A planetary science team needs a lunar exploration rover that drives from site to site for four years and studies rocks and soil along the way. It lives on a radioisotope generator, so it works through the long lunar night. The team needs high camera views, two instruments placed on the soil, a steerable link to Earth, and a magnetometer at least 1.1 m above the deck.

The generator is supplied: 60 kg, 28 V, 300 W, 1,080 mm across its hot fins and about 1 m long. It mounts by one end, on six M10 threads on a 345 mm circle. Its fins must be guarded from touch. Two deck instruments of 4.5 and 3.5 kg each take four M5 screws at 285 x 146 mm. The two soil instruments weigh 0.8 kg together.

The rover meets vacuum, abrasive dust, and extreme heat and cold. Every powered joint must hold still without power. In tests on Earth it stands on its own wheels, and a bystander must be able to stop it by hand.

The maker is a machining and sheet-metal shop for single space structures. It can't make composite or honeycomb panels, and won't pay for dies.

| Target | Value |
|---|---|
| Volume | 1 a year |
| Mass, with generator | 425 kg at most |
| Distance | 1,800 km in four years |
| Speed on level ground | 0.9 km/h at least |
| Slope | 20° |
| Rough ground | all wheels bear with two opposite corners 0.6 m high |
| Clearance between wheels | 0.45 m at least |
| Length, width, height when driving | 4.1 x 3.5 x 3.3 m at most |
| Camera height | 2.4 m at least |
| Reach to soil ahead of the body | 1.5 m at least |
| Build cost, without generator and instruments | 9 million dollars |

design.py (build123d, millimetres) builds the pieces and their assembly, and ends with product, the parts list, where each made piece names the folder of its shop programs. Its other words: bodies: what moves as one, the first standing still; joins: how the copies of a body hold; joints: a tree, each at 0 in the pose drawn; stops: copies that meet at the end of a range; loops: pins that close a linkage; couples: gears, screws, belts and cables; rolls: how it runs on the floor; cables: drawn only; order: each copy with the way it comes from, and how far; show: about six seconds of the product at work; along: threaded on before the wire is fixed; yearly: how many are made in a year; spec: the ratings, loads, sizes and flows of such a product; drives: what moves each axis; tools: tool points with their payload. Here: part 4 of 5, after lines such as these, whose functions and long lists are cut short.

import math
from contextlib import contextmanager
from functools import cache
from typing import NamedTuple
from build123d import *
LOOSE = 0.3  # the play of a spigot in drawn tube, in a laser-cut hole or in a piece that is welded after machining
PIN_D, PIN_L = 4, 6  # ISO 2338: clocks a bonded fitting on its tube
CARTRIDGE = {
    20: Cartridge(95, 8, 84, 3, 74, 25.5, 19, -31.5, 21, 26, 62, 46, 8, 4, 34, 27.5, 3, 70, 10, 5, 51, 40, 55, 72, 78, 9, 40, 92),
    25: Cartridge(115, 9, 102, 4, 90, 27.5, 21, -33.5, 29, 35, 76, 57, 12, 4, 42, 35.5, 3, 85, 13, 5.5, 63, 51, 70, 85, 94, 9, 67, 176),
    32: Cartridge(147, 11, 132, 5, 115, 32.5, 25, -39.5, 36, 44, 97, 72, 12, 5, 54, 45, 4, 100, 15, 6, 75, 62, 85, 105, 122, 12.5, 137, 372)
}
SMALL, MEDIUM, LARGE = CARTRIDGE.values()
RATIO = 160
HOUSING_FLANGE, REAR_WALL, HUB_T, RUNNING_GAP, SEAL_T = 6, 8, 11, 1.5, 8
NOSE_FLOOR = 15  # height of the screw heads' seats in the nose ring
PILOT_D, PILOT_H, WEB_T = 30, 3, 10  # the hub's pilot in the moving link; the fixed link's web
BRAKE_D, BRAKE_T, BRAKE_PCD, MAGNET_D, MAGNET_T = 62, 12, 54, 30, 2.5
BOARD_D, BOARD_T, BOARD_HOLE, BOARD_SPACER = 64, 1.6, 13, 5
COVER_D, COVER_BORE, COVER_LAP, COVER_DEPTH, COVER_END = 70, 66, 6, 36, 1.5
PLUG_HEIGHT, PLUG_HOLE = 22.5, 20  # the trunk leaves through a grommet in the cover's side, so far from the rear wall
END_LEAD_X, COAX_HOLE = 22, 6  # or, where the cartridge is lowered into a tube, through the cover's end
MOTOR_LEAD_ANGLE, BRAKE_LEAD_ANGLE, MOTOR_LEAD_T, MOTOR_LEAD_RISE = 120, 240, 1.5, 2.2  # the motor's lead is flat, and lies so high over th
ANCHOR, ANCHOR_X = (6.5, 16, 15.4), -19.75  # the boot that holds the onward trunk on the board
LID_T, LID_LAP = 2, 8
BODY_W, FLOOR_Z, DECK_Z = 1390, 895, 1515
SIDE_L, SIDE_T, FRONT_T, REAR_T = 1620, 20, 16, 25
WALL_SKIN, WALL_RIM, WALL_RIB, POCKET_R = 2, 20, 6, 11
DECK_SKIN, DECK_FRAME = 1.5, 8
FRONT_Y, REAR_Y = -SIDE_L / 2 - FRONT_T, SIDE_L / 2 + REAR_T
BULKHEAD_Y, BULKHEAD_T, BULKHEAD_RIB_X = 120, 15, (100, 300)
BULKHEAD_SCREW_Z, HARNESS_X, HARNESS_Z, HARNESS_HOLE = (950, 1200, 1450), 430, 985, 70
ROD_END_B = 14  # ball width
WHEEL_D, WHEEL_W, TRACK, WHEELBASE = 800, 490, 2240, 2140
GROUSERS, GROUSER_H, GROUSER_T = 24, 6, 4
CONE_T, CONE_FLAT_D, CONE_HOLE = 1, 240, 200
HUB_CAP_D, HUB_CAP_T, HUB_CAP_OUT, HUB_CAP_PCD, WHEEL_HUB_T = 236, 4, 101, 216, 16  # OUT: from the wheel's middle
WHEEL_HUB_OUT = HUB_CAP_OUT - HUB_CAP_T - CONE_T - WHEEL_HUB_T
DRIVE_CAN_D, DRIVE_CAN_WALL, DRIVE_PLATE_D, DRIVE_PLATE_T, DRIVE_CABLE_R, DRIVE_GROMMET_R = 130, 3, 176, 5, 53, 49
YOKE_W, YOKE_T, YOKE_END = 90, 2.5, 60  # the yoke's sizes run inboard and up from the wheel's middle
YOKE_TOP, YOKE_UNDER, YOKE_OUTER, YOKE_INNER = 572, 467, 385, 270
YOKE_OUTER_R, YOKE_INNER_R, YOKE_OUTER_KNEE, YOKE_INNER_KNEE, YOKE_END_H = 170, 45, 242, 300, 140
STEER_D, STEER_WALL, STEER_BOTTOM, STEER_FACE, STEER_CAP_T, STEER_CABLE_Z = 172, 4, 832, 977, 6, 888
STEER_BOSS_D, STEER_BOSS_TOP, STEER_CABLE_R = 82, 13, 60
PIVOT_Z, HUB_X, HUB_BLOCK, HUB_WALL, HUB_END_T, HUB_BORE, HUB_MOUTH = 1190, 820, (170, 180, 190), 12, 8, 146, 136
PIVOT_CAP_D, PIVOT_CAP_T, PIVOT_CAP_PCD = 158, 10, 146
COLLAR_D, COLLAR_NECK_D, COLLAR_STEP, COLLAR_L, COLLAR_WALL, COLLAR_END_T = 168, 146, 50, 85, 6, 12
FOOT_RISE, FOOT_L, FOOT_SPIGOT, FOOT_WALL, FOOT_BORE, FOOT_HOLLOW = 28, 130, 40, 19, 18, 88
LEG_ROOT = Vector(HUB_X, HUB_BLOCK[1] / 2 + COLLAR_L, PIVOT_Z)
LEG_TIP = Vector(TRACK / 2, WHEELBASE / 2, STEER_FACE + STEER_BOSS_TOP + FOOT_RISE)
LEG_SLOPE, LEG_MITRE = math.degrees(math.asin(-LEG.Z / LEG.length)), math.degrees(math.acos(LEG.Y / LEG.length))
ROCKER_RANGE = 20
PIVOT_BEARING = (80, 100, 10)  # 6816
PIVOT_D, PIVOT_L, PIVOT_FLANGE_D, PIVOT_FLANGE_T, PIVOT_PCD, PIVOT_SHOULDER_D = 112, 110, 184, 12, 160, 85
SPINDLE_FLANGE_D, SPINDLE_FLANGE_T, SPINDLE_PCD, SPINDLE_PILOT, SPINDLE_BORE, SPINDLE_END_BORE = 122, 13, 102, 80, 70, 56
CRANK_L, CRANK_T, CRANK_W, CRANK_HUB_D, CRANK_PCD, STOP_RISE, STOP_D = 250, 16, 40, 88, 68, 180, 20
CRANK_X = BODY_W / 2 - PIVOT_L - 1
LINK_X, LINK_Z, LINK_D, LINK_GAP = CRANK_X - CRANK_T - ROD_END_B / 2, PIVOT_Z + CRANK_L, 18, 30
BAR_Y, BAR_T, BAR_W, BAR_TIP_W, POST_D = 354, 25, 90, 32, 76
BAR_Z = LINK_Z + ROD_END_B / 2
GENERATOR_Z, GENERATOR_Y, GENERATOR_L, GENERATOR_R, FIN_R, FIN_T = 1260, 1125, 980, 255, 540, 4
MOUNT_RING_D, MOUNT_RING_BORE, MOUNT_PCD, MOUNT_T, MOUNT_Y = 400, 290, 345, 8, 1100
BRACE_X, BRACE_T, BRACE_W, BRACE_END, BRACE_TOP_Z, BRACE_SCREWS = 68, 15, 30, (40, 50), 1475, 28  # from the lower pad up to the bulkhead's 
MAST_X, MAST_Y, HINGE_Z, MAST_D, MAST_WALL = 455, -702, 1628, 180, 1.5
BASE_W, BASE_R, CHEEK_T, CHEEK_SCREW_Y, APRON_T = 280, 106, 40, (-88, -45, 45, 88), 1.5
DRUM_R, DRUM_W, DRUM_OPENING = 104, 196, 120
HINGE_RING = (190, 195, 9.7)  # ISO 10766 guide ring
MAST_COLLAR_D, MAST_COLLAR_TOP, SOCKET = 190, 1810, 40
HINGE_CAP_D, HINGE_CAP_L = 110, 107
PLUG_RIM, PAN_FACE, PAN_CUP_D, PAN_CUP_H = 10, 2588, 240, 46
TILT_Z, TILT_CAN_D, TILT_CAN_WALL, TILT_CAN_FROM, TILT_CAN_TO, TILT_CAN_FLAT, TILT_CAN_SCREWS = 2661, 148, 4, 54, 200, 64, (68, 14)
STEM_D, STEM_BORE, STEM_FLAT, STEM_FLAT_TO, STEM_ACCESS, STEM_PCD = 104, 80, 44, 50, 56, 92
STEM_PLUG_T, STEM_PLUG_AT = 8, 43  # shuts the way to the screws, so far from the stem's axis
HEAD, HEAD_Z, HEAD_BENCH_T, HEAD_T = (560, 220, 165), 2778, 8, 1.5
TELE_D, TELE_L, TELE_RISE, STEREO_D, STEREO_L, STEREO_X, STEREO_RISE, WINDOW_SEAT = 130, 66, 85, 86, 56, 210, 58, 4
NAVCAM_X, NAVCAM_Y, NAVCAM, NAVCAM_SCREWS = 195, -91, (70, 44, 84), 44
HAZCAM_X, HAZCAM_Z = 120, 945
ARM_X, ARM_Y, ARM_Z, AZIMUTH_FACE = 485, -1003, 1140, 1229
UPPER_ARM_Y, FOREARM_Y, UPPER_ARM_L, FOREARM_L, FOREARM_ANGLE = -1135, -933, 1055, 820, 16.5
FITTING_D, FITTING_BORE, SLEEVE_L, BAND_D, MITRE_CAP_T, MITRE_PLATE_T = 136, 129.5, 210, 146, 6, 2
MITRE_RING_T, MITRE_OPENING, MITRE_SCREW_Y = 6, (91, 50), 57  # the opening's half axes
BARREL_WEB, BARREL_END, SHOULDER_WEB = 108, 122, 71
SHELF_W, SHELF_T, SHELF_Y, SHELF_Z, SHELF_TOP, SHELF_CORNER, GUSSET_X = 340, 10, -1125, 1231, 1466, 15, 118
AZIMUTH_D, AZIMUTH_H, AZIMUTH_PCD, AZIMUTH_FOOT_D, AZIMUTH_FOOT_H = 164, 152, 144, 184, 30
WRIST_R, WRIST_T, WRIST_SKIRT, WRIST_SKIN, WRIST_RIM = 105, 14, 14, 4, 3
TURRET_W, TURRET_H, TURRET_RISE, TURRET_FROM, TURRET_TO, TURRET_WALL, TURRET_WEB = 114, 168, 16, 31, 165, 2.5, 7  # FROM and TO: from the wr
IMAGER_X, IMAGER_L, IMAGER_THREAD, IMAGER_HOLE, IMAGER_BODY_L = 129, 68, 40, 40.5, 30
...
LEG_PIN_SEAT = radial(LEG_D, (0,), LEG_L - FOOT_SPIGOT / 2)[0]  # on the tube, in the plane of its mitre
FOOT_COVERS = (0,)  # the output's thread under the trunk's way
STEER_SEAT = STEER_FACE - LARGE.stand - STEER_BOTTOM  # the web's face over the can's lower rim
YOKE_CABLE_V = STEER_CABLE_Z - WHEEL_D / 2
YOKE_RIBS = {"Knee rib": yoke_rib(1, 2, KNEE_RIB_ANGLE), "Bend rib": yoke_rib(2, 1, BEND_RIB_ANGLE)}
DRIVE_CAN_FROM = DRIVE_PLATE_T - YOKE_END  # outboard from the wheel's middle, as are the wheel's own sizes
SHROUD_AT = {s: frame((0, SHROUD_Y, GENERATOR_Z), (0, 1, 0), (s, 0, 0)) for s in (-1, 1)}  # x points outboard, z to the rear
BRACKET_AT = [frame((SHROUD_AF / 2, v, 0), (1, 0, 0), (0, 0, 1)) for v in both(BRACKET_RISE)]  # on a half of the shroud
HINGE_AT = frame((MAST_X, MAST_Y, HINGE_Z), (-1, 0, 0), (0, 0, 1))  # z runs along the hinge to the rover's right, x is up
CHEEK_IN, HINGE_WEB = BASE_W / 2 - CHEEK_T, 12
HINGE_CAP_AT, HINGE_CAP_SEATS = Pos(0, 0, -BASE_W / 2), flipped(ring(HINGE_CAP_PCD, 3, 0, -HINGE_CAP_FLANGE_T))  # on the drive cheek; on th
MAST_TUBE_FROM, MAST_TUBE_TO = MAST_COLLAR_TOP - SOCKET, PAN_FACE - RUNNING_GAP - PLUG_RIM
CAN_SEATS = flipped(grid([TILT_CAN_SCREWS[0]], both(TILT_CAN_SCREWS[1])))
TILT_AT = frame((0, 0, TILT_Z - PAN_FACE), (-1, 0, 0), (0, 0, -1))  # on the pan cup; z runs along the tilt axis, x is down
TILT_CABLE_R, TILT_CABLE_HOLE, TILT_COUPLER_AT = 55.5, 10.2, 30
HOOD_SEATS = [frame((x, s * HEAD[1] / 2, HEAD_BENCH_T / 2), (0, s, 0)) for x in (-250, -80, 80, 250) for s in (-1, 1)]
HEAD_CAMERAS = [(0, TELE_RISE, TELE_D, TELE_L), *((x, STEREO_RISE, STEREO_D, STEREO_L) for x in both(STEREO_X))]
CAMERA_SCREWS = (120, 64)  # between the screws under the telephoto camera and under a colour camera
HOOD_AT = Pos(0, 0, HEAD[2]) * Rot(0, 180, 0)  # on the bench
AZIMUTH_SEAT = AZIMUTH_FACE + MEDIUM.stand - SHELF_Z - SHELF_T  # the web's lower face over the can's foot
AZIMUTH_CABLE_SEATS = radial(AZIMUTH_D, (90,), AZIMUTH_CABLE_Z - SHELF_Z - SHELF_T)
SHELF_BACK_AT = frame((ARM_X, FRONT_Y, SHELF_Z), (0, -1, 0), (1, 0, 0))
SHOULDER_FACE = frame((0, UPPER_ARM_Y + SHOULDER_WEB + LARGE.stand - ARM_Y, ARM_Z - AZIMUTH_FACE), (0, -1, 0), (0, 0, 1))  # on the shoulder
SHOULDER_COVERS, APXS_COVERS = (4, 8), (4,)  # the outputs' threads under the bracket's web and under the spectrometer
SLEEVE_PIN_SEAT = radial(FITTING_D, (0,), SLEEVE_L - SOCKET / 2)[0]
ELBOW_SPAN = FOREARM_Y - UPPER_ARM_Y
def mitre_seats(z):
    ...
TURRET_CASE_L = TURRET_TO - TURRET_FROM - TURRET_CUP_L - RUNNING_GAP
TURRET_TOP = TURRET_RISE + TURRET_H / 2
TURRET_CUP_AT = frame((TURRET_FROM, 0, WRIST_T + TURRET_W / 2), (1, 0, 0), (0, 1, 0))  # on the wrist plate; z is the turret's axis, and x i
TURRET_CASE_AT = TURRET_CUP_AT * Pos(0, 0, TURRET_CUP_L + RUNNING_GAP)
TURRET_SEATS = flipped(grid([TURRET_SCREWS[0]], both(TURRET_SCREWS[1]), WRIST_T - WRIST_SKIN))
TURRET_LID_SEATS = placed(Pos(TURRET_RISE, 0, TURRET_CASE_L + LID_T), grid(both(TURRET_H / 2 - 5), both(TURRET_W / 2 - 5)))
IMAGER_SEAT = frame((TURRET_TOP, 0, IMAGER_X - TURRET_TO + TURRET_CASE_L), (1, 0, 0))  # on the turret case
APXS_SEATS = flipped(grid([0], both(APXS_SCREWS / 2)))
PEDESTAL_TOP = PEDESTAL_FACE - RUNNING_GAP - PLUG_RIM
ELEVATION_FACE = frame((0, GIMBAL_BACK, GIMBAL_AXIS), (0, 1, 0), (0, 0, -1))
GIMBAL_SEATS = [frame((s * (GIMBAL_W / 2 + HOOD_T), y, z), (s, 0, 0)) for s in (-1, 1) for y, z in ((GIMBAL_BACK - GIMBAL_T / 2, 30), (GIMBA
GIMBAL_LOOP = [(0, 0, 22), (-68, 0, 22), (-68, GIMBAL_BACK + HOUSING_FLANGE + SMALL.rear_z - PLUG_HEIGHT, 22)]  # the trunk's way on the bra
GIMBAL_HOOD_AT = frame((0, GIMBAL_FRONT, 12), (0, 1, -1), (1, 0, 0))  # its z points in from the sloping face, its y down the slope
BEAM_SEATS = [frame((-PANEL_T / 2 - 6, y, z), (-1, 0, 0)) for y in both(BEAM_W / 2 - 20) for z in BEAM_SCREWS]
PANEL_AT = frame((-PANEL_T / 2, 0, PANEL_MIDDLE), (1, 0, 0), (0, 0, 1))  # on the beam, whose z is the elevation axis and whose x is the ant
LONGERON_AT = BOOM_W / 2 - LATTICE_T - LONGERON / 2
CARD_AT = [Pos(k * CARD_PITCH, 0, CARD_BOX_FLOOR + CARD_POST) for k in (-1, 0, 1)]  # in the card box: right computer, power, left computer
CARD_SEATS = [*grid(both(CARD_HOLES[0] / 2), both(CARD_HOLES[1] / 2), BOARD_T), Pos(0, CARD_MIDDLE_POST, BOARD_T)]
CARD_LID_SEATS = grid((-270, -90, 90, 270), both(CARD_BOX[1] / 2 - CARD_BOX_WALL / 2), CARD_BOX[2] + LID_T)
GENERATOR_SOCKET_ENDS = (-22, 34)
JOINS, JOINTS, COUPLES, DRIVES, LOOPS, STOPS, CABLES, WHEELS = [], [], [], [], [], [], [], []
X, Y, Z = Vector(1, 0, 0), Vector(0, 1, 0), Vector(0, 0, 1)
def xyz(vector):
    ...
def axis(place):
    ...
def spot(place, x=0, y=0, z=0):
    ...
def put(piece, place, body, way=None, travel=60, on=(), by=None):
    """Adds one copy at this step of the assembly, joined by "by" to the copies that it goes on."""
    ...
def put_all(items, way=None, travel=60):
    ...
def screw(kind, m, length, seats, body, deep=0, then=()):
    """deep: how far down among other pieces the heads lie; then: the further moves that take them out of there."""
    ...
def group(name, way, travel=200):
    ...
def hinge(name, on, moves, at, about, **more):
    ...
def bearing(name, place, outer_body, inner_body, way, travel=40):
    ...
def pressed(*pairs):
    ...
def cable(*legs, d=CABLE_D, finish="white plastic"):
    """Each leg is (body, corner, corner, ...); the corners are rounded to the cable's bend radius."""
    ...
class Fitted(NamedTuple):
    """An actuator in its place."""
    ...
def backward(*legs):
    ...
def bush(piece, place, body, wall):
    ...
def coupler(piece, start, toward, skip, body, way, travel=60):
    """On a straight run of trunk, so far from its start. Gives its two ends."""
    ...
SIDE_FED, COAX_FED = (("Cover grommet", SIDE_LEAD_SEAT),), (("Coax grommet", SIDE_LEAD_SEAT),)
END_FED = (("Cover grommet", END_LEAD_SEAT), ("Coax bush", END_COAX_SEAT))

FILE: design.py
def actuator(name, size, face, fixed, moving, out_x=None, fed=SIDE_FED, seal="Liner seal", seal_turn=0):
    """Builds a cartridge and screws it into its fixed link. face lies on the link's web, z toward the moving link, x toward the trunk's pads.
    Its lengths of trunk are threaded bare through liner and grommet, and soldered to the board, before the cover goes on."""
    c, rotor, up = CARTRIDGE[size], name + " rotor", axis(face)
    at = face * Pos(0, 0, HOUSING_FLANGE)
    out = frame(at.position, up, out_x or at.x_axis.direction)
    length = c.hub_z - c.rear_z + COVER_DEPTH

    def level(z):
        return at * Pos(0, 0, z)

    with group(name + " cartridge", up, length):
        _, output, wave = put_all([(f"Reducer {size} housing", at, fixed), (f"Reducer {size} output", out, moving), (f"Reducer {size} input", at, rotor)])
        shaft = put(f"Rotor shaft {size}", at, rotor, -up, 10)
        screw("Cap", c.in_m, 10, placed(at, rotor_seats(c)), rotor)
        magnets = put(f"Motor {size} rotor", level(c.stack_z - 2), rotor, -up, 55, [shaft], "glue")
        with group(name + " motor", -up, 95):
            housing = put(f"Motor housing {size}", at, fixed)
            stator = put(f"Motor {size} stator", level(c.stack_z), fixed, up, 70, [housing], "glue")
        _, inner = bearing("Tail bearing", level(c.tail_z), fixed, rotor, -up, 25)
        put_all([("Brake body", level(c.rear_z), fixed), ("Brake disc", level(c.rear_z), rotor)], -up, 20)
        pressed((inner, shaft))
        put("Encoder magnet", level(c.rotor_ring_z), rotor, -up, 10, [shaft], "glue")
        put_all([("Board spacer", seat, fixed) for seat in placed(at, brake_seats(c.rear_z - BRAKE_T))], -up, 10)
        board = put("Driver board", level(c.board_z) * FLIP, fixed, -up, 10)
        screw("Cap", 3, 25, placed(at, brake_seats(c.board_z - BOARD_T)), fixed)
        with group(name + " nose", up, 25):
            nose = put(f"Nose ring {size}", at, fixed)
            put(f"Lip seal {size}", level(c.out_z), fixed, -up, 25, [nose], "press")
        screw("Cap", c.flange_m, 20, placed(at, nose_seats(c, NOSE_FLOOR)), fixed)
        with group(name + " hub", up, length):
            hub = put(f"Output hub {size}", out * Pos(0, 0, c.out_z), moving)
            liner = put(f"Cable liner {size}", out * Pos(0, 0, liner_z(c)[0]), moving, -up, 20, [hub], "glue")
        put("Output encoder magnet", level(c.output_ring_z), moving, -up, 10, [liner], "glue")
        if seal:
            bush(seal, level(liner_z(c)[1]) * Rot(0, 0, seal_turn), moving, liner)
            if any(d == CABLE_D for _, d in LINER_SEALS[seal]):
                put("Lead anchor", level(c.board_z - BOARD_T) * Pos(ANCHOR_X, 0) * FLIP, fixed, -up, 10, [board], "glue")
        cover = put("Upright cover" if fed is END_FED else "Motor cover", level(c.rear_z), fixed, -up, 50)
        screw("Button", 3, 6, placed(at, cover_seats(c)), fixed)
        for piece, seat in fed:
            bush(piece, level(c.rear_z) * seat, fixed, cover)
    screw("Cap", c.flange_m, 30, placed(at, mount_seats(c, c.mount_z)), fixed)
    hinge(rotor, fixed, rotor, at.position, up)
    winding, hole, rise = c.gap_d / 2 + 1.3, BRAKE_PCD / 2, c.rear_z + REAR_WALL + MOTOR_LEAD_RISE
    start = [(winding, rise), (hole, rise)] if winding > hole else [(hole + MOTOR_LEAD_T, c.stack_z - c.coil - 0.1)]
    cable((fixed, *(spot(at * Rot(0, 0, MOTOR_LEAD_ANGLE), r, 0, z) for r, z in (*start, (hole, c.board_z + 0.1)))), d=MOTOR_LEAD_T, finish="red plastic")
    cable((fixed, *(spot(at * Rot(0, 0, BRAKE_LEAD_ANGLE), hole, 0, z) for z in (c.rear_z - BRAKE_T - 0.1, c.board_z + 0.1))), d=2, finish="black plastic")
    COUPLES.append({"follows": rotor, "drive": name, "ratio": -RATIO, "between": [wave, output], "unit": True})
    DRIVES.append({"joint": name, "by": [stator, magnets], "rated": c.rated, "peak": c.peak, "brake": True})
    return Fitted(c, at, out * Pos(0, 0, c.hub_z), fixed, moving)


def drive(name, fit, speed, span=None, on=None, moves=None, **more):
    """The driven axis of an actuator; it turns about the cartridge's own z."""
    hinge(name, on or fit.fixed, moves or fit.moving, fit.hub.position, axis(fit.hub), **({"range": list(span)} if span else {}), **more)
    next(entry for entry in DRIVES if entry["joint"] == name)["speed"] = speed


def bolt_output(fit, wall=None, but=(), deep=0):
    wall = wall or fit.c.link_wall
    screw("Cap", fit.c.out_m, 5 * round((wall + HUB_T + 1.3 * fit.c.out_m) / 5), placed(fit.hub, output_seats(fit.c, wall, but)), fit.moving, deep)


# ---------------------------------------------------------------- the box and the rocker pivots
put("Side wall", SIDE_AT[-1], "body")
BULKHEADS = {end: put("Bulkhead", BULKHEAD_AT[end], "body", X) for end in (-1, 1)}
screw("Sunk", 6, 30, bulkhead_seats(-1), "body")
put("Side wall", SIDE_AT[1], "body", X)
screw("Sunk", 6, 30, bulkhead_seats(1), "body")
ROCKER_STOPS = {}
for end in (-1, 1):
    for seat in placed(BULKHEAD_AT[end], STOP_SEATS):
        ROCKER_STOPS[end, math.copysign(1, seat.position.X)] = put("Rocker stop", seat * Pos(0, 0, -BULKHEAD_T) * FLIP, "body", Z, 200)
    screw("Cap", 6, 30, placed(BULKHEAD_AT[end], STOP_SEATS), "body")
    put_all([("Harness grommet", seat, "body") for seat in placed(BULKHEAD_AT[end], HARNESS_SEATS)], Y * end, 20)
put_all([("Brace", frame((x, 0, 0), X, Y), "body") for x in both(BRACE_X)], Y)
screw("Cap", 6, 30, BRACE_HEAD_SEATS, "body")
for s in (-1, 1):
    put("Stop button", STOP_AT[s], "body", X * s)
    put("Stop button nut", STOP_AT[s] * Pos(0, 0, -WALL_SKIN) * FLIP, "body", X * -s)

for side, s in SIDES.items():
    at, rocker, link = PIVOT_AT[s], side + " rocker", side + " link"
    housing = put("Pivot housing", at, "body", X * s, 130)
    screw("Cap", 8, 30, placed(at, ring(PIVOT_PCD, 12, 15, PIVOT_FLANGE_T)), "body")
    outboard, _ = bearing("Pivot bearing", at * Pos(0, 0, PIVOT_FLANGE_T - PIVOT_BEARING[2]), "body", rocker, X * s)
    put("Spindle", at, rocker, X * s, 150)
    put("Pivot spacer", at * Pos(0, 0, PIVOT_BEARING[2] - PIVOT_L), rocker, X * -s, 130)
    inboard, _ = bearing("Pivot bearing", at * Pos(0, 0, -PIVOT_L), "body", rocker, X * -s)
    pressed((outboard, housing), (inboard, housing))
    crank = put("Crank", at * Pos(0, 0, -PIVOT_L - 1), rocker, X * -s)
    screw("Cap", 6, 30, placed(at, flipped(ring(CRANK_PCD, 8, 22.5, -PIVOT_L - 1 - CRANK_T))), rocker)
    eyes = [frame((s * LINK_X, 0, LINK_Z), X * -s, Y), frame((s * LINK_X, BAR_Y, LINK_Z), -Z, -Y)]
    with group(link, Y, 260):
        put("Link rod", frame((s * LINK_X, LINK_GAP, LINK_Z), Y), link)
        for eye, holder in zip(eyes, (rocker, "differential bar")):
            with group(f"{link} end at {holder}", -eye.x_axis.direction, 30):
                put_all([(piece, eye * frame((0, 0, 0), -X, -Y), body) for piece, body in (("Rod end body", link), ("Rod end ball", holder))])
                put("Lock nut", eye * Pos(LINK_GAP - 5, 0, 0) * Rot(0, 90, 0), link, eye.x_axis.direction, 30)
    screw("Cap", 10, 30, [eyes[0] * Pos(0, 0, ROD_END_B / 2)], rocker)
    hinge(rocker, "body", rocker, at.position, X, range=[-ROCKER_RANGE, ROCKER_RANGE], holds_by="load")
    JOINTS.append({"name": link, "type": "ball", "on": rocker, "moves": link, "at": xyz(eyes[0].position), "axis": xyz(Y), "range": {"tilt": [-25, 25], "lean": [-25, 25], "turn": [-2, 2]}})
    LOOPS.append({"between": [link, "differential bar"], "at": xyz(eyes[1].position), "axis": xyz(Z), "type": "ball"})
    STOPS.extend({"joint": rocker, "at": -end * ROCKER_RANGE, "between": [crank, ROCKER_STOPS[end, s]]} for end in (-1, 1))
hinge("differential", "body", "differential bar", (0, BAR_Y, BAR_Z), Z)  # the links swing it 9 degrees each way, as far as the rockers' stops

# ---------------------------------------------------------------- electronics
@contextmanager
def warm_box(name, end, at, size):
    """A box on four isolators, under a blanket. Its heat switch joins it to the bulkhead when it is warm, and parts from it in the night."""
    foot, way = BULKHEAD_AT[end] * at, Y * end
    put("Heat switch", foot, "body", way, 20, [BULKHEADS[end]], "glue")
    put_all([("Isolator", seat, "body") for seat in placed(foot, unit_seats(size, 0))], way)
    yield foot * Pos(0, 0, UNIT_GAP)
    screw("Cap", 5, 35, placed(foot, unit_seats(size, UNIT_GAP + UNIT_EAR)), "body")
    put(name + " blanket", foot, "body", way, size[2] + 2 * UNIT_GAP, [BULKHEADS[end]], "glue")  # taped


with warm_box("Card box", -1, CARD_BOX_AT, CARD_BOX) as CARD_BOX_PLACE, group("card box", -Y):
    put("Card box", CARD_BOX_PLACE, "body")
    for card, piece in zip(placed(CARD_BOX_PLACE, CARD_AT), ("Computer card", "Power card", "Computer card")):
        put_all([("Card spacer", seat * Pos(0, 0, -BOARD_T - CARD_POST), "body") for seat in placed(card, CARD_SEATS)], -Y)
        put(piece, card, "body", -Y)
        screw("Cap", 3, 16, placed(card, CARD_SEATS), "body")
    put("Card lid", CARD_BOX_PLACE * Pos(0, 0, CARD_BOX[2]), "body", -Y)
    screw("Button", 3, 8, placed(CARD_BOX_PLACE, CARD_LID_SEATS), "body")
SOCKETS = {}
for piece, end, at, size in (("Battery", -1, BATTERY_AT, BATTERY), ("Vision computer", -1, VISION_AT, VISION), ("Radio", 1, RADIO_AT, RADIO), ("Inertial unit", 1, IMU_AT, IMU)):
    with warm_box(piece, end, at, size) as place:
        put(piece, place, "body", Y * end)
    SOCKETS[piece] = spot(place, 0, -size[1] / 2 - UNIT_SOCKET_L - 0.1, size[2] / 2)

# ---------------------------------------------------------------- end walls
HAZCAM_BACK = Pos(0, -NAVCAM[1] / 2, NAVCAM[2] / 2 + 6)


def navcam(place, body, way):
    put_all([("Navigation camera", place, body), ("Navigation lens", place * frame((0, -NAVCAM[1] / 2 - 54, -NAVCAM[2] / 2 - 6), -Y), body)], way)


with group("front wall", -Y):
    front_wall = put("Front wall", FRONT_AT, "body")
    put("Wall grommet", FRONT_AT * FRONT_GROMMET, "body", -Y, 20)
    for x in both(HAZCAM_X):
        bush("Lead bush", frame((x, -SIDE_L / 2, HAZCAM_Z), Y), "body", front_wall)
        navcam(Pos(x, FRONT_Y, HAZCAM_Z) * HAZCAM_BACK, "body", -Y)
    screw("Cap", 4, 25, HAZCAM_SEATS, "body")
screw("Sunk", 6, 25, corner_seats(-1), "body")
with group("rear wall", Y):
    put("Rear wall", REAR_AT, "body")
    put("Generator socket", GENERATOR_SOCKET_AT, "body", Y, 30)
    put("Generator socket nut", GENERATOR_SOCKET_AT * Pos(0, 0, -WALL_SKIN) * FLIP, "body", -Y, 30)
    put_all([("Shroud bracket", SHROUD_AT[s] * at, "body") for s in (-1, 1) for at in BRACKET_AT], Y)
    screw("Cap", 8, 40, BRACKET_SEATS, "body")
    for at, way in zip(TAIL_AT, (-Z, Z)):
        put("Tail shell", at, "body", way, 330)
    screw("Button", 4, 10, TAIL_SEATS, "body")
screw("Sunk", 6, 35, corner_seats(1), "body")
screw("Cap", 6, 40, BRACE_FOOT_SEATS, "body")


# ---------------------------------------------------------------- the deck, dressed on the bench
def mast():
    cup = Pos(MAST_X, MAST_Y, PAN_FACE)
    put("Drive cheek", HINGE_AT, "body")
    fold = actuator("mast hinge", 32, HINGE_AT * Pos(0, 0, HINGE_WEB - BASE_W / 2), "body", "mast", fed=())
    put("Hinge cap", HINGE_AT * HINGE_CAP_AT, "body", X, HINGE_CAP_L)
    screw("Button", 4, 12, placed(HINGE_AT * HINGE_CAP_AT, HINGE_CAP_SEATS), "body")
    with group("mast knuckle", -X, 60):
        drum = put("Mast drum", HINGE_AT, "mast")
        collar = put("Mast collar", Pos(MAST_X, MAST_Y, HINGE_Z), "mast", Z, 80, [drum], "weld")  # TIG
    bolt_output(fold)
    put("Hinge guide ring", HINGE_AT * Pos(0, 0, DRUM_W / 2 - HINGE_RING[2] - LOOSE), "mast", -X, 20)
    put("Bearing cheek", HINGE_AT, "body", -X)
    tube = put("Mast tube", Pos(MAST_X, MAST_Y, MAST_TUBE_FROM), "mast", Z, 60, [collar], "glue")
    put("Mast plug", Pos(MAST_X, MAST_Y, MAST_TUBE_TO), "mast", Z, 60, [tube], "glue")
    pan = actuator("mast pan", 20, cup * Pos(0, 0, -SMALL.stand), "mast", "pan cup", fed=END_FED, seal="Twin liner seal", seal_turn=-90)
    with group("pan cup", Z, 60):
        can = put("Tilt can", cup * TILT_AT, "pan cup")
        tilt = actuator("mast tilt", 20, cup * TILT_AT * Pos(0, 0, -STEM_FLAT - SMALL.stand), "pan cup", "head", fed=COAX_FED, seal="Twin liner seal")
        put("Pan cup", cup, "pan cup", -Z)
        screw("Sunk", 5, 20, placed(cup, CAN_SEATS), "pan cup")
    bolt_output(pan)
    coupler("Slim coupler", spot(tilt.seat, TILT_CABLE_R), spot(tilt.seat, TILT_CABLE_R, 0, -1), TILT_COUPLER_AT, "pan cup", X, 110)
    bush("Twin liner seal", cup * TILT_AT * Pos(TILT_CABLE_R, 0, -TILT_CAN_FROM) * Rot(0, 0, 90), "pan cup", can)
    put("Tilt lid", cup * TILT_AT * Pos(0, 0, -TILT_CAN_TO), "pan cup", X, 20)
    screw("Button", 3, 10, placed(cup * TILT_AT, lid_seats(TILT_CAN_D, LID_LAP / 2 - TILT_CAN_TO)), "pan cup")
    bench = Pos(MAST_X, MAST_Y, HEAD_Z)
    with group("head", [X * -5, Z * 220]):
        stem = put("Head stem", Pos(MAST_X, MAST_Y, TILT_Z), "head")
        plate = put("Head bench", bench, "head", Z)
        screw("Sunk", 5, 20, placed(bench, ring(STEM_PCD, 4, 45, HEAD_BENCH_T)), "head")
        for x in both(NAVCAM_X):
            bush("Lead bush", bench * Pos(x, NAVCAM_Y, HEAD_BENCH_T), "head", plate)
            navcam(bench * Pos(x, NAVCAM_Y), "head", -Z)
            screw("Sunk", 4, 16, placed(bench, grid([x + dx for dx in both(NAVCAM_SCREWS / 2)], [NAVCAM_Y], HEAD_BENCH_T)), "head")
        for x, piece, screws, rows in ((0, "Telephoto camera", CAMERA_SCREWS[0], both(40)), *((x, "Colour camera", CAMERA_SCREWS[1], (0, 40)) for x in both(STEREO_X))):
            put(piece, bench * Pos(x, 0, HEAD_BENCH_T), "head", Z)
            screw("Cap", 4, 16, placed(bench * Pos(x, 0), flipped(grid(both(screws / 2), rows))), "head")
        hood = put("Head hood", bench * HOOD_AT, "head", Z, 180)
        screw("Button", 3, 8, placed(bench, HOOD_SEATS), "head")
        for x, rise, d, length in HEAD_CAMERAS:
            kind, front = "Colour" if x else "Telephoto", bench * frame((x, -HEAD[1] / 2, rise), -Y)
            shade = put(kind + " shade", front, "head", -Y, 20, [hood], "glue")
            put(kind + " window", front * Pos(0, 0, WINDOW_SEAT), "head", -Y, length, [shade], "glue")
    bolt_output(tilt, deep=STEM_D)
    put("Stem plug", frame((MAST_X - STEM_PLUG_AT, MAST_Y, TILT_Z), X), "head", -X, 20, [stem], "press")
    drive("mast hinge", fold, 3, (0, 80))
    drive("mast pan", pan, 10, (-179, 179))
    drive("mast tilt", tilt, 10, (-75, 75))
    return fold, pan, tilt


def upright(name, x, y, seats):
    """A tube on a flange, screwed to the deck."""
    foot = put(name + " flange", Pos(x, y, DECK_Z), "body", Z)
    screw("Cap", 5, 16, placed(DECK_AT, seats), "body")
    return put(name + " tube", Pos(x, y, DECK_Z + FOOT_FLANGE_T), "body", Z, 40, [foot], "glue")


def antenna():
    put("Pedestal plug", Pos(ANTENNA_X, ANTENNA_Y, PEDESTAL_TOP), "body", Z, 50, [upright("Pedestal", ANTENNA_X, ANTENNA_Y, PEDESTAL_SEATS)], "glue")
    at = Pos(ANTENNA_X, ANTENNA_Y, PEDESTAL_FACE) * Rot(0, 0, -ANTENNA_AZIMUTH)
    turn = actuator("antenna azimuth", 20, Pos(ANTENNA_X, ANTENNA_Y, PEDESTAL_FACE - SMALL.stand), "body", "gimbal", at.x_axis.direction, END_FED, "Twin liner seal", -90)
    put("Gimbal bracket", at, "gimbal", Z)
    bolt_output(turn)
    lift = actuator("antenna elevation", 20, at * ELEVATION_FACE, "gimbal", "antenna", at.x_axis.direction * cos(ANTENNA_ELEVATION) + Z * sin(ANTENNA_ELEVATION), COAX_FED, "Coax liner seal")
    coupler("Slim coupler", *(spot(at, *corner) for corner in GIMBAL_LOOP[:2]), 18, "gimbal", Z)
    put("Gimbal hood", at * GIMBAL_HOOD_AT, "gimbal", Z, 180)
    screw("Button", 3, 8, placed(at, GIMBAL_SEATS), "gimbal")
    put("Antenna beam", lift.hub, "antenna", axis(lift.hub), 20)
    bolt_output(lift)
    panel = lift.hub * PANEL_AT
    with group("antenna panel", axis(panel), 100):
        back = put("Panel back", panel, "antenna")
        core = put("Panel core", panel * Pos(0, 0, PANEL_SKIN), "antenna", axis(panel), 20, [back], "glue")
        put("Panel face", panel * Pos(0, 0, PANEL_T - PANEL_SKIN), "antenna", axis(panel), PANEL_T, [core], "glue")
        for k, seat in enumerate(ring(PANEL_AF, 8, 180, PANEL_T / 2)):
            put("Panel rim" if k else "Feed rim", panel * seat * Rot(90, 0, 0), "antenna", seat_way(panel * seat), 20, [core], "glue")
    screw("Cap", 5, 16, placed(lift.hub, BEAM_SEATS), "antenna", BEAM_H)
    # The boom stands in the panel's way beyond -145 degrees, and the deck's instruments do when it looks low; the controller steers it round them.
    drive("antenna azimuth", turn, 3, (-175, 175))
    drive("antenna elevation", lift, 3, (ANTENNA_ELEVATION - 90, ANTENNA_ELEVATION), after={"antenna azimuth": 40})
    return turn, lift


def seat_way(seat):
    return seat.x_axis.direction


def boom():
    at, corners = Pos(BOOM_X, BOOM_Y, CUP_TOP), grid(both(LONGERON_AT), both(LONGERON_AT))
    cup = upright("Cup", BOOM_X, BOOM_Y, CUP_SEATS)
    with group("boom", Z, 40):
        lid = put("Cup lid", at, "body")
        JOINS.append([lid, cup, "glue"])
        bush("Lead bush", at, "body", lid)
        rods = put_all([("Longeron", at * corner, "body") for corner in corners], Z)
        screw("Cap", 4, 25, placed(at * Pos(0, 0, -14), flipped(corners)), "body")
        with group("magnetometer", Z, 30):
            bush("Lead bush", at * Pos(0, 0, BOOM_L) * FLIP, "body", put("Boom plate", at * Pos(0, 0, BOOM_L), "body"))
            put("Magnetometer", at * Pos(0, 0, BOOM_L + BOOM_PLATE_T), "body", Z)
            screw("Cap", 4, 12, placed(at * Pos(0, 0, BOOM_L), flipped(grid(both(20), [0]))), "body")
        screw("Sunk", 4, 16, placed(at * Pos(0, 0, BOOM_L + BOOM_PLATE_T), corners), "body")
        for way, pair in ((-X, (0, 1)), (X, (2, 3)), (-Y, (0, 2)), (Y, (1, 3))):
            put("Lattice", frame(at.position + way * (BOOM_W / 2 - LATTICE_T), way, Z.cross(way)), "body", way, 20, [rods[k] for k in pair], "glue")
    release = Pos(BOOM_X, BOOM_Y, RELEASE_Z) * Rot(0, 0, RELEASE_ANGLE) * Pos(CUP_D / 2 - 3, 0)
    put("Boom release", release, "body", seat_way(release), 20, [cup], "glue")
    return release


with group("deck", Z, 120):
    lattice = put("Deck frame", DECK_AT * Pos(0, 0, UNDER_DECK), "body")
    skin = put("Deck skin", DECK_AT * Pos(0, 0, -DECK_SKIN), "body", Z, 20, [lattice], "glue")
    for piece, at in (("Mast bush", MAST_CABLE_AT), ("Lead bush", SENSOR_CABLE_AT)):
        bush(piece, DECK_AT * Pos(*at, UNDER_DECK) * FLIP, "body", lattice)
    bar_at = Pos(0, BAR_Y, DECK_Z)
    bearing("Bar bearing", bar_at, "body", "differential bar", Z)
    screw("Cap", 5, 18, placed(DECK_AT, BAR_RING_SEATS), "body")
    post = put("Differential post", Pos(0, BAR_Y, BAR_Z + BAR_T), "differential bar", -Z)
    put("Differential bar", Pos(0, BAR_Y, BAR_Z), "differential bar", -Z)
    screw("Cap", 5, 70, placed(Pos(0, BAR_Y, BAR_Z), BAR_SEATS), "differential bar")
    put("Angle sensor magnet", bar_at * Pos(0, 0, 20), "differential bar", Z, 10, [post], "glue")
    with group("differential cap", Z, 50):
        cap = put("Differential cap", bar_at, "body")
        put("Angle sensor", bar_at * Pos(0, 0, 24.5), "body", -Z, 50, [cap], "glue")
    screw("Cap", 4, 20, placed(DECK_AT, BAR_CAP_SEATS), "body")
    for piece, at, seats in zip(("Gamma-ray spectrometer", "Ion analyser"), (ORANGE_BOX, BLUE_BOX), INSTRUMENT_SEATS):
        put(piece, Pos(*at, DECK_Z), "body", Z)
        screw("Cap", 5, 20, placed(DECK_AT, seats), "body")
    put("Retroreflector", Pos(0, REFLECTOR_Y, DECK_Z), "body", Z, 10, [skin], "glue")
    put("Mast apron", Pos(MAST_X, MAST_Y - BASE_R, DECK_Z), "body", Z)
    screw("Button", 4, 10, placed(DECK_AT, APRON_SEATS), "body")
    with group("mast", Z, 130):
        FOLD, PAN, TILT = mast()
    screw("Cap", 6, 20, placed(DECK_AT, CHEEK_SEATS), "body")
    ANTENNA_TURN, ANTENNA_LIFT = antenna()
    RELEASE = boom()
for seat in sum(DECK_SEATS.values(), []):
    screw("Sunk", 5, 20, [seat], "body", 20)
screw("Cap", 10, 35, [Pos(x, BAR_Y, LINK_Z - ROD_END_B / 2) * FLIP for x in both(LINK_X)], "differential bar")

# ---------------------------------------------------------------- arm
FOREARM_WAY = X * cos(FOREARM_ANGLE) + Z * sin(FOREARM_ANGLE)
SHOULDER_CORNER, ELBOW_CORNER = Vector(ARM_X, UPPER_ARM_Y, ARM_Z), Vector(ARM_X - UPPER_ARM_L, UPPER_ARM_Y, ARM_Z)
FOREARM_CORNER = ELBOW_CORNER + Y * ELBOW_SPAN
WRIST_CORNER = FOREARM_CORNER + FOREARM_WAY * FOREARM_L
WRIST_AT = frame(WRIST_CORNER - Y * (BARREL_WEB + SMALL.stand), -Y, X)
IMAGER_AT, APXS_AT = WRIST_AT * TURRET_CASE_AT * IMAGER_SEAT, WRIST_AT * Pos(*APXS_OFF, WRIST_T)
OVER_SHOULDER = Vector(ARM_X, ARM_Y, AZIMUTH_FACE - 21)
UPPER_ARM_BEND, FOREARM_BEND = SHOULDER_CORNER + Y * 20, FOREARM_CORNER - Y * 15  # where the trunk turns into each link


def arm_link(body, tube, ends, toward):
    """A tube with a fitting bonded to each end. ends: (corner, barrel); toward: where both barrels look. Gives the face of each fitting's mitre ring."""
    way, fittings = (ends[1][0] - ends[0][0]).normalized(), []
    tube = put(tube, frame(ends[0][0] + way * (SLEEVE_L - SOCKET), way, toward), body)
    for (corner, barrel), along in zip(ends, (way, -way)):
        with group(f"{body} {barrel.lower()}", -along, 60):
            sleeve = put("Arm sleeve", frame(corner, along, toward), body, on=[tube], by="glue")
            barrel = put(barrel, frame(corner, toward, along), body, toward, 90, [sleeve], "weld")  # TIG, before the tube is bonded in
            mitre = frame(corner, -along - toward, along - toward)
            put("Mitre ring", mitre, body, axis(mitre), 20, [sleeve, barrel], "weld")
        put("Pin", frame(corner, along, toward) * SLEEVE_PIN_SEAT * Pos(0, 0, -PIN_L), body, toward, 20, [sleeve], "glue")
        fittings.append(mitre * Pos(0, 0, MITRE_RING_T))
    return fittings


def close_fitting(face, piece, body):
    kind, t = ("Sunk", MITRE_CAP_T) if piece == "Mitre cap" else ("Button", MITRE_PLATE_T)
    put(piece, face, body, axis(face), 20)
    screw(kind, 3, t + MITRE_RING_T, placed(face, mitre_seats(t)), body)


with group("arm", -Y, 100):
    shelf = put("Arm shelf", Pos(ARM_X, ARM_Y, SHELF_Z), "body")
    back = put("Shelf back", SHELF_BACK_AT, "body", Y, 20, [shelf], "weld")  # TIG
    for x in both(GUSSET_X):
        put("Gusset", frame((ARM_X + x, FRONT_Y - SHELF_T, SHELF_Z + SHELF_T), -X, -Y), "body", Z - Y, 60, [shelf, back], "weld")
    can = Pos(ARM_X, ARM_Y, SHELF_Z + SHELF_T)
    put("Cover grommet", can * AZIMUTH_CABLE_SEATS[0], "body", [Y * 10, Z * 200], on=[put("Azimuth can", can, "body", Z, 250)], by="press")
    screw("Sunk", 6, 25, placed(Pos(ARM_X, ARM_Y, SHELF_Z), flipped(ring(AZIMUTH_PCD, 6))), "body")
    AZIMUTH = actuator("arm azimuth", 25, can * frame((0, 0, AZIMUTH_SEAT), -Z, Y), "body", "shoulder")
    put("Azimuth lid", can * Pos(0, 0, AZIMUTH_H) * FLIP, "body", Z, 20)
    screw("Button", 3, 8, placed(can, lid_seats(AZIMUTH_D, AZIMUTH_H - LID_LAP / 2)), "body")
    put("Shoulder bracket", Pos(ARM_X, ARM_Y, AZIMUTH_FACE), "shoulder", -Z, 20)
    bolt_output(AZIMUTH, but=SHOULDER_COVERS)
    SHOULDER = actuator("shoulder", 32, Pos(ARM_X, ARM_Y, AZIMUTH_FACE) * SHOULDER_FACE, "shoulder", "upper arm", -X)
    coupler("Slim coupler", OVER_SHOULDER, OVER_SHOULDER + Y, 18, "shoulder", X, 100)
    with group("upper arm", -Y, 120):
        upper = arm_link("upper arm", "Upper arm tube", [(SHOULDER_CORNER, "Shoulder barrel"), (ELBOW_CORNER, "Drive barrel")], Y)
        ELBOW = actuator("elbow", 20, frame(ELBOW_CORNER + Y * BARREL_WEB, Y, X), "upper arm", "forearm", FOREARM_WAY)
        close_fitting(upper[1], "Mitre cap", "upper arm")
    bolt_output(SHOULDER)
    UPPER_ARM_COUPLER = coupler("Trunk coupler", UPPER_ARM_BEND, ELBOW.side(200)[-1], 25, "upper arm", X, 120)
    close_fitting(upper[0], "Mitre plate", "upper arm")
    with group("forearm", [Y * 30, -X * 150 + Z * 400]):
        lower = arm_link("forearm", "Forearm tube", [(FOREARM_CORNER, "Elbow barrel"), (WRIST_CORNER, "Drive barrel")], -Y)
        WRIST = actuator("wrist", 20, frame(WRIST_CORNER - Y * BARREL_WEB, -Y, -FOREARM_WAY), "forearm", "wrist plate", X, seal="Twin liner seal", seal_turn=90)
        close_fitting(lower[1], "Mitre cap", "forearm")
        with group("tool head", -Y, 40):
            case = WRIST_AT * TURRET_CASE_AT
            put("Turret case", case, "turret")
            put_all([("Hand lens imager", IMAGER_AT, "turret"), ("Imager lens", IMAGER_AT * Pos(0, 0, IMAGER_L - 10), "turret")], Z)
            put("Imager nut", IMAGER_AT * Pos(0, 0, -TURRET_WALL) * FLIP, "turret", [Z * -IMAGER_BODY_L, X * TURRET_CASE_L])
            TURRET = actuator("turret", 20, case * frame((0, 0, 0), -Z, X), "turret", "wrist plate")
            put("Turret lid", case * Pos(0, 0, TURRET_CASE_L), "turret", X, 20)
            screw("Button", 3, 8, placed(case, TURRET_LID_SEATS), "turret")
            put("Turret cup", WRIST_AT * TURRET_CUP_AT, "wrist plate", -X)
            bolt_output(TURRET)
            put("Wrist plate", WRIST_AT, "wrist plate", Y)
            screw("Cap", 5, 12, placed(WRIST_AT, TURRET_SEATS), "wrist plate")
            put_all([("X-ray spectrometer", APXS_AT, "wrist plate"), ("X-ray spectrometer nose", APXS_AT * frame((-APXS[0] / 2, 0, APXS[2] / 2), -X), "wrist plate")], -Y)
            screw("Cap", 4, 12, placed(APXS_AT * Pos(0, 0, -WRIST_SKIN), APXS_SEATS), "wrist plate")
        bolt_output(WRIST, but=APXS_COVERS)
        coupler("Slim coupler", spot(WRIST_AT), spot(WRIST_AT, z=1), WRIST_T + 8, "wrist plate", -Y)
    bolt_output(ELBOW)
    FOREARM_COUPLER = coupler("Trunk coupler", FOREARM_BEND, WRIST.side(200)[-1], 25, "forearm", -FOREARM_WAY, 120)
    close_fitting(lower[0], "Mitre plate", "forearm")
screw("Cap", 8, 25, SHELF_SEATS, "body")
ARM_OUT = {"arm azimuth": -40, "elbow": -50}  # out of its stowed pose; the controller keeps the arm off shelf, legs and ground
drive("arm azimuth", AZIMUTH, 3, (-160, 0))
drive("shoulder", SHOULDER, 3, (-20, 100), after=ARM_OUT)
drive("elbow", ELBOW, 3, (-270, 0), after={"arm azimuth": -85})
drive("wrist", WRIST, 5, (-120, 120), after=ARM_OUT)
drive("turret", TURRET, 5, (-170, 170), "wrist plate", "turret", after=ARM_OUT)

# ---------------------------------------------------------------- rockers, yokes and wheels
CORNERS = {}

for side, s in SIDES.items():
    rocker, hub_at = side + " rocker", PIVOT_AT[s] * Pos(0, 0, HUB_INNER)
    legs = {end: (Vector(s * LEG_ROOT.X, end * LEG_ROOT.Y, LEG_ROOT.Z), Vector(s * LEG_TIP.X, end * LEG_TIP.Y, LEG_TIP.Z)) for end in (-1, 1)}
    with group(rocker, X * s, 100):
        hub = put("Rocker hub", hub_at, rocker)
        for end, (root, tip) in legs.items():
            way = (tip - root).normalized()
            plate = put("Hub end", frame(root - Y * end * (COLLAR_L + HUB_END_T), Y * end, Z), rocker, Y * end, 20, [hub], "weld")  # the rocker is TIG welded
            collar = put("Leg collar", frame(root - Y * end * COLLAR_L, Y * end), rocker, Y * end, 20, [plate], "weld")
            tube_at = frame(root, way, way * cos(LEG_MITRE) - Y * end)
            tube = put("Leg tube", tube_at, rocker, Y * end, 20, [collar], "weld")  # held in a jig by its pin hole
            put("Leg foot", frame(tip, -way, Z + way * sin(LEG_SLOPE)), rocker, way, 60, [tube], "glue")
            put("Pin", tube_at * LEG_PIN_SEAT * Pos(0, 0, -PIN_L), rocker, seat_way(tube_at), 20, [tube], "glue")
    screw("Cap", 8, 25, placed(hub_at, ring(SPINDLE_PCD, 8, 22.5, HUB_WALL)), rocker)
    for root, _ in legs.values():
        coupler("Trunk coupler", Vector(root.X, 0, root.Z), root, 24, rocker, X * s, 110)
    put("Pivot cap", hub_at * Pos(0, 0, HUB_BLOCK[0]), rocker, X * s, 20)
    screw("Cap", 4, 12, placed(hub_at, ring(PIVOT_CAP_PCD, 4, 45, HUB_BLOCK[0] + 5)), rocker)
    for end, (root, tip) in legs.items():
        name = f"{'front' if end < 0 else 'rear'} {side}"
        yoke, wheel, middle = name + " yoke", name + " wheel", Vector(tip.X, tip.Y, WHEEL_D / 2)
        yoke_at, wheel_at, can_at = frame(middle, Y * s, X * -s), frame(middle, X * s, Z), frame((tip.X, tip.Y, STEER_BOTTOM), Z, X * -s)
        with group(yoke, -Z, 30):
            first = put("Yoke side", yoke_at * Pos(0, 0, -YOKE_W / 2), yoke)  # the yoke is TIG welded
            walls = [put(piece, yoke_at, yoke, Y * s, 20, [first], "weld") for piece in ("Yoke back", "Yoke belly")]
            ribs = [put(piece, yoke_at * place, yoke, Y * s, YOKE_W, [first, *walls], "weld") for piece, (place, _) in YOKE_RIBS.items()]
            walls += [first, put("Yoke side", yoke_at * Pos(0, 0, YOKE_W / 2 - YOKE_T), yoke, Y * s, 20, walls + ribs, "weld")]  # melted through onto the ribs, and dressed flush
            put("Steering can", can_at, yoke, X * s, 60, walls, "weld")
            plate = put("Drive plate", wheel_at * Pos(0, 0, -YOKE_END), yoke, X * s, 60, walls, "weld")
            put("Drive can", wheel_at, yoke, X * s, 60, [plate], "weld")
            put("Yoke grommet", wheel_at * Pos(DRIVE_GROMMET_R, 0, DRIVE_CAN_FROM), yoke, [X * s * 20, -Z * DRIVE_GROMMET_R, X * s * 150])
            put("Yoke grommet", can_at * radial(STEER_D - 2 * DRIVE_PLATE_T, (0,), STEER_CABLE_Z - STEER_BOTTOM)[0] * FLIP, yoke, [X * s * 30, -Z * 90])
            roll = actuator(name + " drive", 25, wheel_at * Pos(0, 0, WHEEL_HUB_OUT - MEDIUM.stand), yoke, wheel, seal=None)
            coupler("Trunk coupler", spot(yoke_at, 0, YOKE_CABLE_V), spot(yoke_at, 1, YOKE_CABLE_V), 100, yoke, [X * s * 120, -Z * 90])
            steer = actuator(name + " steering", 32, can_at * Pos(0, 0, STEER_SEAT), yoke, rocker, Vector(root.X - tip.X, root.Y - tip.Y).normalized())
            put("Steering lid", can_at, yoke, -Z, 20)
            screw("Button", 3, 10, placed(can_at, lid_seats(STEER_D, LID_LAP / 2)), yoke)
            put("Steering cap", steer.hub, rocker, Z, 20)
        bolt_output(steer, STEER_BOSS_TOP + FOOT_WALL, FOOT_COVERS)
        with group(wheel, X * s, 400):
            hub = put("Wheel hub", roll.hub, wheel)
            inner = put("Inner cone", roll.hub * Pos(0, 0, CONE_T) * FLIP, wheel, X * -s, 20, [hub], "weld")  # the wheel is TIG welded, on a turntable that sets the tyre's run-out
            tread = [put("Tyre", wheel_at, wheel, X * s, 520, [inner], "weld")]
            put("Outer cone", roll.hub * Pos(0, 0, WHEEL_HUB_T), wheel, X * s, 170, [hub, *tread], "weld")
            for seat in placed(wheel_at, ring(0, GROUSERS)):
                tread.append(put("Grouser", seat * Rot(90, 0, 0), wheel, seat_way(seat), 60, tread[:1], "weld"))
        bolt_output(roll)
        put("Hub cap", wheel_at * Pos(0, 0, HUB_CAP_OUT - HUB_CAP_T), wheel, X * s, 200)
        screw("Sunk", 4, 12, placed(wheel_at, ring(HUB_CAP_PCD, 6, 0, HUB_CAP_OUT)), wheel)
        drive(name + " steering", steer, 10, (-90, 90), rocker, yoke)
        drive(name + " drive", roll, 40)
        WHEELS.append([name + " drive", *tread])
        CORNERS[s, end] = (root, tip, steer, roll, yoke_at)

# ---------------------------------------------------------------- cables
# Rails: the generator (28 V, 11 A, fused 15 A) and the battery (28 V, 36 A h, fused 60 A) meet on the power card, which feeds the radio, the inertial unit
# and the vision computer (3 A each). From it two cables go to each computer card:
#   the motor bus, 28 V, 25 A at most, fused 30 A, behind two relays in series; each has a contact of both stop buttons to itself, in series, and the watchdog opens both;
#   the keep-alive bus, 28 V, fused 5 A and never switched, with the CAN link; it feeds the card, the deck instruments, magnetometer, pin puller and rocker angle sensor.
#     It enters the card by a Nano-Fit plug, which doesn't mate with the instruments' Micro-Fit sockets beside it.
# The stop buttons' two leads share one Nano-Fit plug on the power card, keyed apart from the links' plugs, and are spliced in series behind it.
# A trunk leaves a computer card for each leg, the arm, the mast, its hinge and the antenna, and runs from driver board to driver board. It has, in PTFE,
#   4 x 0.75 mm2 for the motor bus, fused 15 A in a leg and 10 A, the slim couplers' rating, in the others:
#     at peak torque and full speed a leg's two drives take 11.3 A, and the arm's five 9.5 A;
#   2 x 0.34 mm2 for the keep-alive bus, fused 2 A: the boards' logic, encoders and heaters, the head's cameras and the arm's two instruments;
#   a CAN pair of its own, ended by 120 ohm at the card and at the last board or instrument.
# It is soldered to the boards, and parts at a coupler between each two. Its loose wires twist in the hollow shaft, between the anchor and the liner's seal.
# Each driver board feeds its own motor (8 A peak) by the three cores of the flat red lead, and its brake (28 V, 0.3 A to lift, then chopped to a half) by the two of the black one.
# It reads two absolute encoder rings: the rotor's, to commutate, and the output's, which gives the joint's angle at power-on.
# Coaxes take the video of the head's five cameras and of each hazard camera to the vision computer, which feeds the hazard cameras through them; the hand lens's
# stills go by the arm's CAN pair. One more coax takes it on to the radio, and a 50 ohm coax joins the radio to the antenna's socket.
# Where a camera or an instrument sits on the belly pan or the deck skin, its plug fills the hole.
# The plugs at cards and units, the lacing of the harness and the loop that lets each cartridge be drawn out are not drawn
LANE_Y, LANE_Z, LANE_PITCH, LANES = -BULKHEAD_Y - BULKHEAD_T - UNIT_GAP - BATTERY[2] - 30, CARD_BOX_Z - CARD_BOX[1] / 2 - 28, 9, []
RIGHT_CARD, POWER_CARD, LEFT_CARD = placed(CARD_BOX_PLACE, CARD_AT)


def socket(card, x):
    return spot(card, x, PLUG_DEPTH - 2 - CARD[1] / 2, SOCKET_RISE)


def lane(start, z):
    """From a socket down to the level z, and forward to a lane of its own in front of the battery."""
    LANES.append(LANE_Y - LANE_PITCH * len(LANES))
    return start, Vector(start.X, start.Y, z), Vector(start.X, LANES[-1], z)


def feed(card, x):
    return lane(socket(card, x), LANE_Z)


def video(port):
    """From one of the six coax ports round the vision computer's supply."""
    return lane(SOCKETS["Vision computer"] + spot(ring(UNIT_SOCKET_D - 10, 6, 15)[port]), HARNESS_Z + 70 + 5 * port)


def aft(run, hole, slot, y):
    """Goes on through a harness hole of the bulkheads, as far as y."""
    x, z = HARNESS_X * hole + 20 * cos(60 * slot), HARNESS_Z + 20 * sin(60 * slot)
    return *run, Vector(x, run[-1].Y, z), Vector(x, y, z)


def rise(points, end, z=None):
    """Crosses to the spot under or over end, and runs upright to it."""
    return *points, Vector(end.X, end.Y, z or points[-1].Z), end


for (s, end), (root, tip, steer, roll, yoke_at) in CORNERS.items():
    pin, y = (end + 1) // 2, 6 * end
    run = aft(feed(RIGHT_CARD if s < 0 else LEFT_CARD, TRUNK_SOCKET_X[pin]), s, 4 + pin if s < 0 else 5 - pin, y)
    cable(("body", *run, (run[-1].X, y, PIVOT_Z), (s * (CRANK_X - 60), y, PIVOT_Z)), (steer.moving, (s * BODY_W / 2, y, PIVOT_Z), (root.X, y, PIVOT_Z), root, tip), *backward(*steer.bore()))
    high, middle = YOKE_CABLE_V, (YOKE_OUTER + YOKE_INNER) / 2
    corners = ((STEER_CABLE_R, high), (280, high), (middle, high - 40), (middle, (YOKE_OUTER_KNEE + YOKE_INNER_KNEE) / 2), (110, DRIVE_CABLE_R))
    cable(steer.side(STEER_CABLE_R), (steer.fixed, *(spot(yoke_at, u, v) for u, v in corners)), *backward(roll.side(DRIVE_CABLE_R)))

up = Vector(MAST_X - CHEEK_X, MAST_Y, HINGE_Z)
hinge_run, pan_run = rise(feed(RIGHT_CARD, TRUNK_SOCKET_X[3]), up - Y * 4), rise(feed(LEFT_CARD, TRUNK_SOCKET_X[2]), up + Y * 4)
cable(("body", *hinge_run, up + Vector(50, -4)), ("mast", up + Vector(110, -4), up + X * 160), *backward(*FOLD.bore()))
cable(("body", *pan_run, up + Vector(50, 4)), ("mast", up + Vector(CHEEK_X, 4), up + Vector(CHEEK_X, 4, 300)), *backward(PAN.end(100)))
for run in (hinge_run, pan_run):
    coupler("Trunk coupler", run[-2], run[-3], 100, "body", -Z)
cable(*PAN.bore(), ("pan cup", (MAST_X, MAST_Y, TILT_Z - TILT_CABLE_R)), *backward(TILT.side(TILT_CABLE_R)))
hub_z, by_coupler = HEAD_Z + TELE_RISE - (TELE_D - 26) / 2 - 0.1, ((BESIDE, -HOUSING_FLANGE - WEB_T - 2), (8, 2 - TILT_COUPLER_AT), (8, SMALL.rear_z - PLUG_HEIGHT - COAX_RISE))
cable(*TILT.bore(), ("head", (MAST_X, MAST_Y, TILT_Z), (MAST_X, MAST_Y, hub_z)))
cable(("body", *rise(video(0), up + Vector(-5, 0, 6)), up + Vector(50, 0, 6)), ("mast", up + Vector(CHEEK_X, -BESIDE, 6)), *PAN.end_coax(),
      ("pan cup", (MAST_X, MAST_Y - BESIDE, TILT_Z - TILT_CABLE_R), *(spot(TILT.seat, TILT_CABLE_R, y, z) for y, z in by_coupler)), *TILT.side_coax(44, BESIDE),
      ("head", (MAST_X - BESIDE, MAST_Y, TILT_Z - BESIDE), (MAST_X - BESIDE, MAST_Y, hub_z)), d=COAX_D, finish="brown plastic")
for s in (-1, 1):
    bench = Pos(MAST_X, MAST_Y, HEAD_Z)
    cable(("head", spot(bench, s * ((TELE_D - 26) / 2 + 0.1), 62, STEREO_RISE), spot(bench, s * (STEREO_X - (STEREO_D - 26) / 2 - 0.1), 62, STEREO_RISE)), d=4)
    cable(("head", spot(bench, s * NAVCAM_X, NAVCAM_Y, 0.1), spot(bench, s * NAVCAM_X, NAVCAM_Y, 20), spot(bench, s * (CAMERA_SCREWS[0] / 2 + 12), -30, 20)), d=4)

run, wall = feed(LEFT_CARD, TRUNK_SOCKET_X[3]), Vector(ARM_X, FRONT_Y, AZIMUTH_CABLE_Z)
cable(("body", *run, (ARM_X, run[-1].Y, AZIMUTH_CABLE_Z)), *backward(AZIMUTH.side()))
coupler("Trunk coupler", wall, wall + Y, 100, "body", -Z)
cable(*AZIMUTH.bore(), ("shoulder", OVER_SHOULDER), *backward(SHOULDER.side(OVER_SHOULDER.Z - ARM_Z)))
cable(*SHOULDER.bore(), ("upper arm", UPPER_ARM_BEND, *UPPER_ARM_COUPLER), *backward(ELBOW.side(200)))
cable(*ELBOW.bore(), ("forearm", FOREARM_BEND, *FOREARM_COUPLER), *backward(WRIST.side(200)))
cable(*WRIST.bore(), ("wrist plate", spot(WRIST_AT * TURRET_CUP_AT, z=-TURRET_FROM)), *backward(*TURRET.bore()))
cable(TURRET.side(TURRET_TOP - 48), ("turret", spot(IMAGER_AT, z=-48), spot(IMAGER_AT, z=-IMAGER_BODY_L - 0.1)), d=3)
beside, to_apxs = WRIST.seat.y_axis.direction * BESIDE, ("wrist plate", spot(WRIST_AT, z=WRIST_T + 4), spot(WRIST_AT, APXS_OFF[0] + APXS[0] / 2 + 1.2, 0, WRIST_T + 4))
cable(*[(leg[0], *(point + beside for point in leg[1:])) for leg in (*WRIST.bore(), to_apxs)], d=2)

riser = Vector(ANTENNA_X + END_LEAD_X, ANTENNA_Y, HARNESS_Z + 100)
cable(("body", *aft(feed(RIGHT_CARD, TRUNK_SOCKET_X[2]), -1, 1, ANTENNA_Y), riser), *backward(ANTENNA_TURN.end(100)))
coupler("Trunk coupler", riser, riser + Z, 40, "body", -Z)
cable(*ANTENNA_TURN.bore(), ("gimbal", *(spot(ANTENNA_TURN.hub, *corner) for corner in GIMBAL_LOOP)), *backward(ANTENNA_LIFT.side(GIMBAL_AXIS - GIMBAL_LOOP[0][2])))
start = SOCKETS["Radio"] - X * 8
cable(("body", start, (start.X, start.Y, HARNESS_Z - 45), (-HARNESS_X, start.Y, HARNESS_Z - 45), (-HARNESS_X, start.Y, HARNESS_Z), (-HARNESS_X, ANTENNA_Y - BESIDE, HARNESS_Z),
       (ANTENNA_X, ANTENNA_Y - BESIDE, HARNESS_Z + 110)), *ANTENNA_TURN.end_coax(), ("gimbal", (ANTENNA_X, ANTENNA_Y - BESIDE, PEDESTAL_FACE + 30)), *ANTENNA_LIFT.side_coax(GIMBAL_AXIS - 30, 0),
      ("antenna", spot(ANTENNA_LIFT.hub, z=PANEL_MIDDLE - PANEL_AF / 2 - FEED_OUT - 0.1)), d=COAX_D, finish="brown plastic")

cable(("body", *rise(feed(LEFT_CARD, INSTRUMENT_SOCKET_X[0]), Vector(BOOM_X, BOOM_Y, CUP_TOP + BOOM_L + BOOM_PLATE_T - 0.1))), d=3)
cable(("body", *rise(feed(LEFT_CARD, INSTRUMENT_SOCKET_X[1]), spot(RELEASE, 15 - CUP_D / 2)), spot(RELEASE, 3)), d=3)
sensor = Vector(*SENSOR_CABLE_AT, DECK_Z + 33)
cable(("body", *rise(aft(feed(LEFT_CARD, INSTRUMENT_SOCKET_X[2]), 0, 2, 250), sensor), sensor - Y * 49.9), d=3)
for pin, (x, y) in enumerate(INSTRUMENT_CABLES):
    cable(("body", *rise(feed(RIGHT_CARD, INSTRUMENT_SOCKET_X[pin]), Vector(x, y, DECK_Z - 0.1), DECK_Z - 100 * (1 + (y < LANE_Y)) + 75 * (y > LANE_Y))), d=4)
for pin, s in enumerate((-1, 1)):
    cable(("body", *video(1 + pin), (s * HAZCAM_X, -SIDE_L / 2 + 80, HAZCAM_Z), (s * HAZCAM_X, FRONT_Y + 0.1, HAZCAM_Z)), d=4, finish="brown plastic")
    cable(("body", *rise(aft(video(3 + pin), 0, 4 + pin, 400), spot(PAN_AT, s * REAR_CAMERA_X, REAR_CAMERA_Y, 0.1))), d=4, finish="brown plastic")
cable(("body", *rise(aft(feed(POWER_CARD, POWER_SOCKET_X["inertial unit"]), 0, 3, 160), SOCKETS["Inertial unit"])), d=4)
cable(("body", *rise(aft(feed(POWER_CARD, POWER_SOCKET_X["radio"]), 0, 0, 160), SOCKETS["Radio"])))
cable(("body", *rise(aft(video(5), 1, 2, 160), SOCKETS["Radio"] + Y * 8)), d=3, finish="brown plastic")
for piece, z, d, finish in (("Battery", HARNESS_Z - 40, 8, "orange plastic"), ("Vision computer", HARNESS_Z + 55, 4, "white plastic")):
    run = feed(POWER_CARD, POWER_SOCKET_X[piece.lower()])
    cable(("body", *rise((*run, Vector(run[-1].X, run[-1].Y, z)), SOCKETS[piece])), d=d, finish=finish)
inner, outer = (spot(GENERATOR_SOCKET_AT, z=z + math.copysign(0.1, z)) for z in GENERATOR_SOCKET_ENDS)
cable(("body", *aft(feed(POWER_CARD, POWER_SOCKET_X["generator"]), 0, 1, 400), inner - Y * 110, inner), d=6, finish="orange plastic")
tail = Vector(0, MOUNT_Y - 0.1, GENERATOR_Z - 60)
cable(("body", outer, outer + Y * 50, tail - Y * 60 - Z * 200, tail - Y * 60, tail), d=6, finish="orange plastic")
cable(("body", *rise(aft(feed(POWER_CARD, POWER_SOCKET_X["stop"] + 2.5), 1, 1, 250), spot(STOP_AT[1], z=-200)), spot(STOP_AT[1], z=-45.1)), d=4, finish="yellow plastic")
cable(("body", *rise(feed(POWER_CARD, POWER_SOCKET_X["stop"] - 2.5), spot(STOP_AT[-1], z=-200), LANE_Z + 40), spot(STOP_AT[-1], z=-45.1)), d=4, finish="yellow plastic")
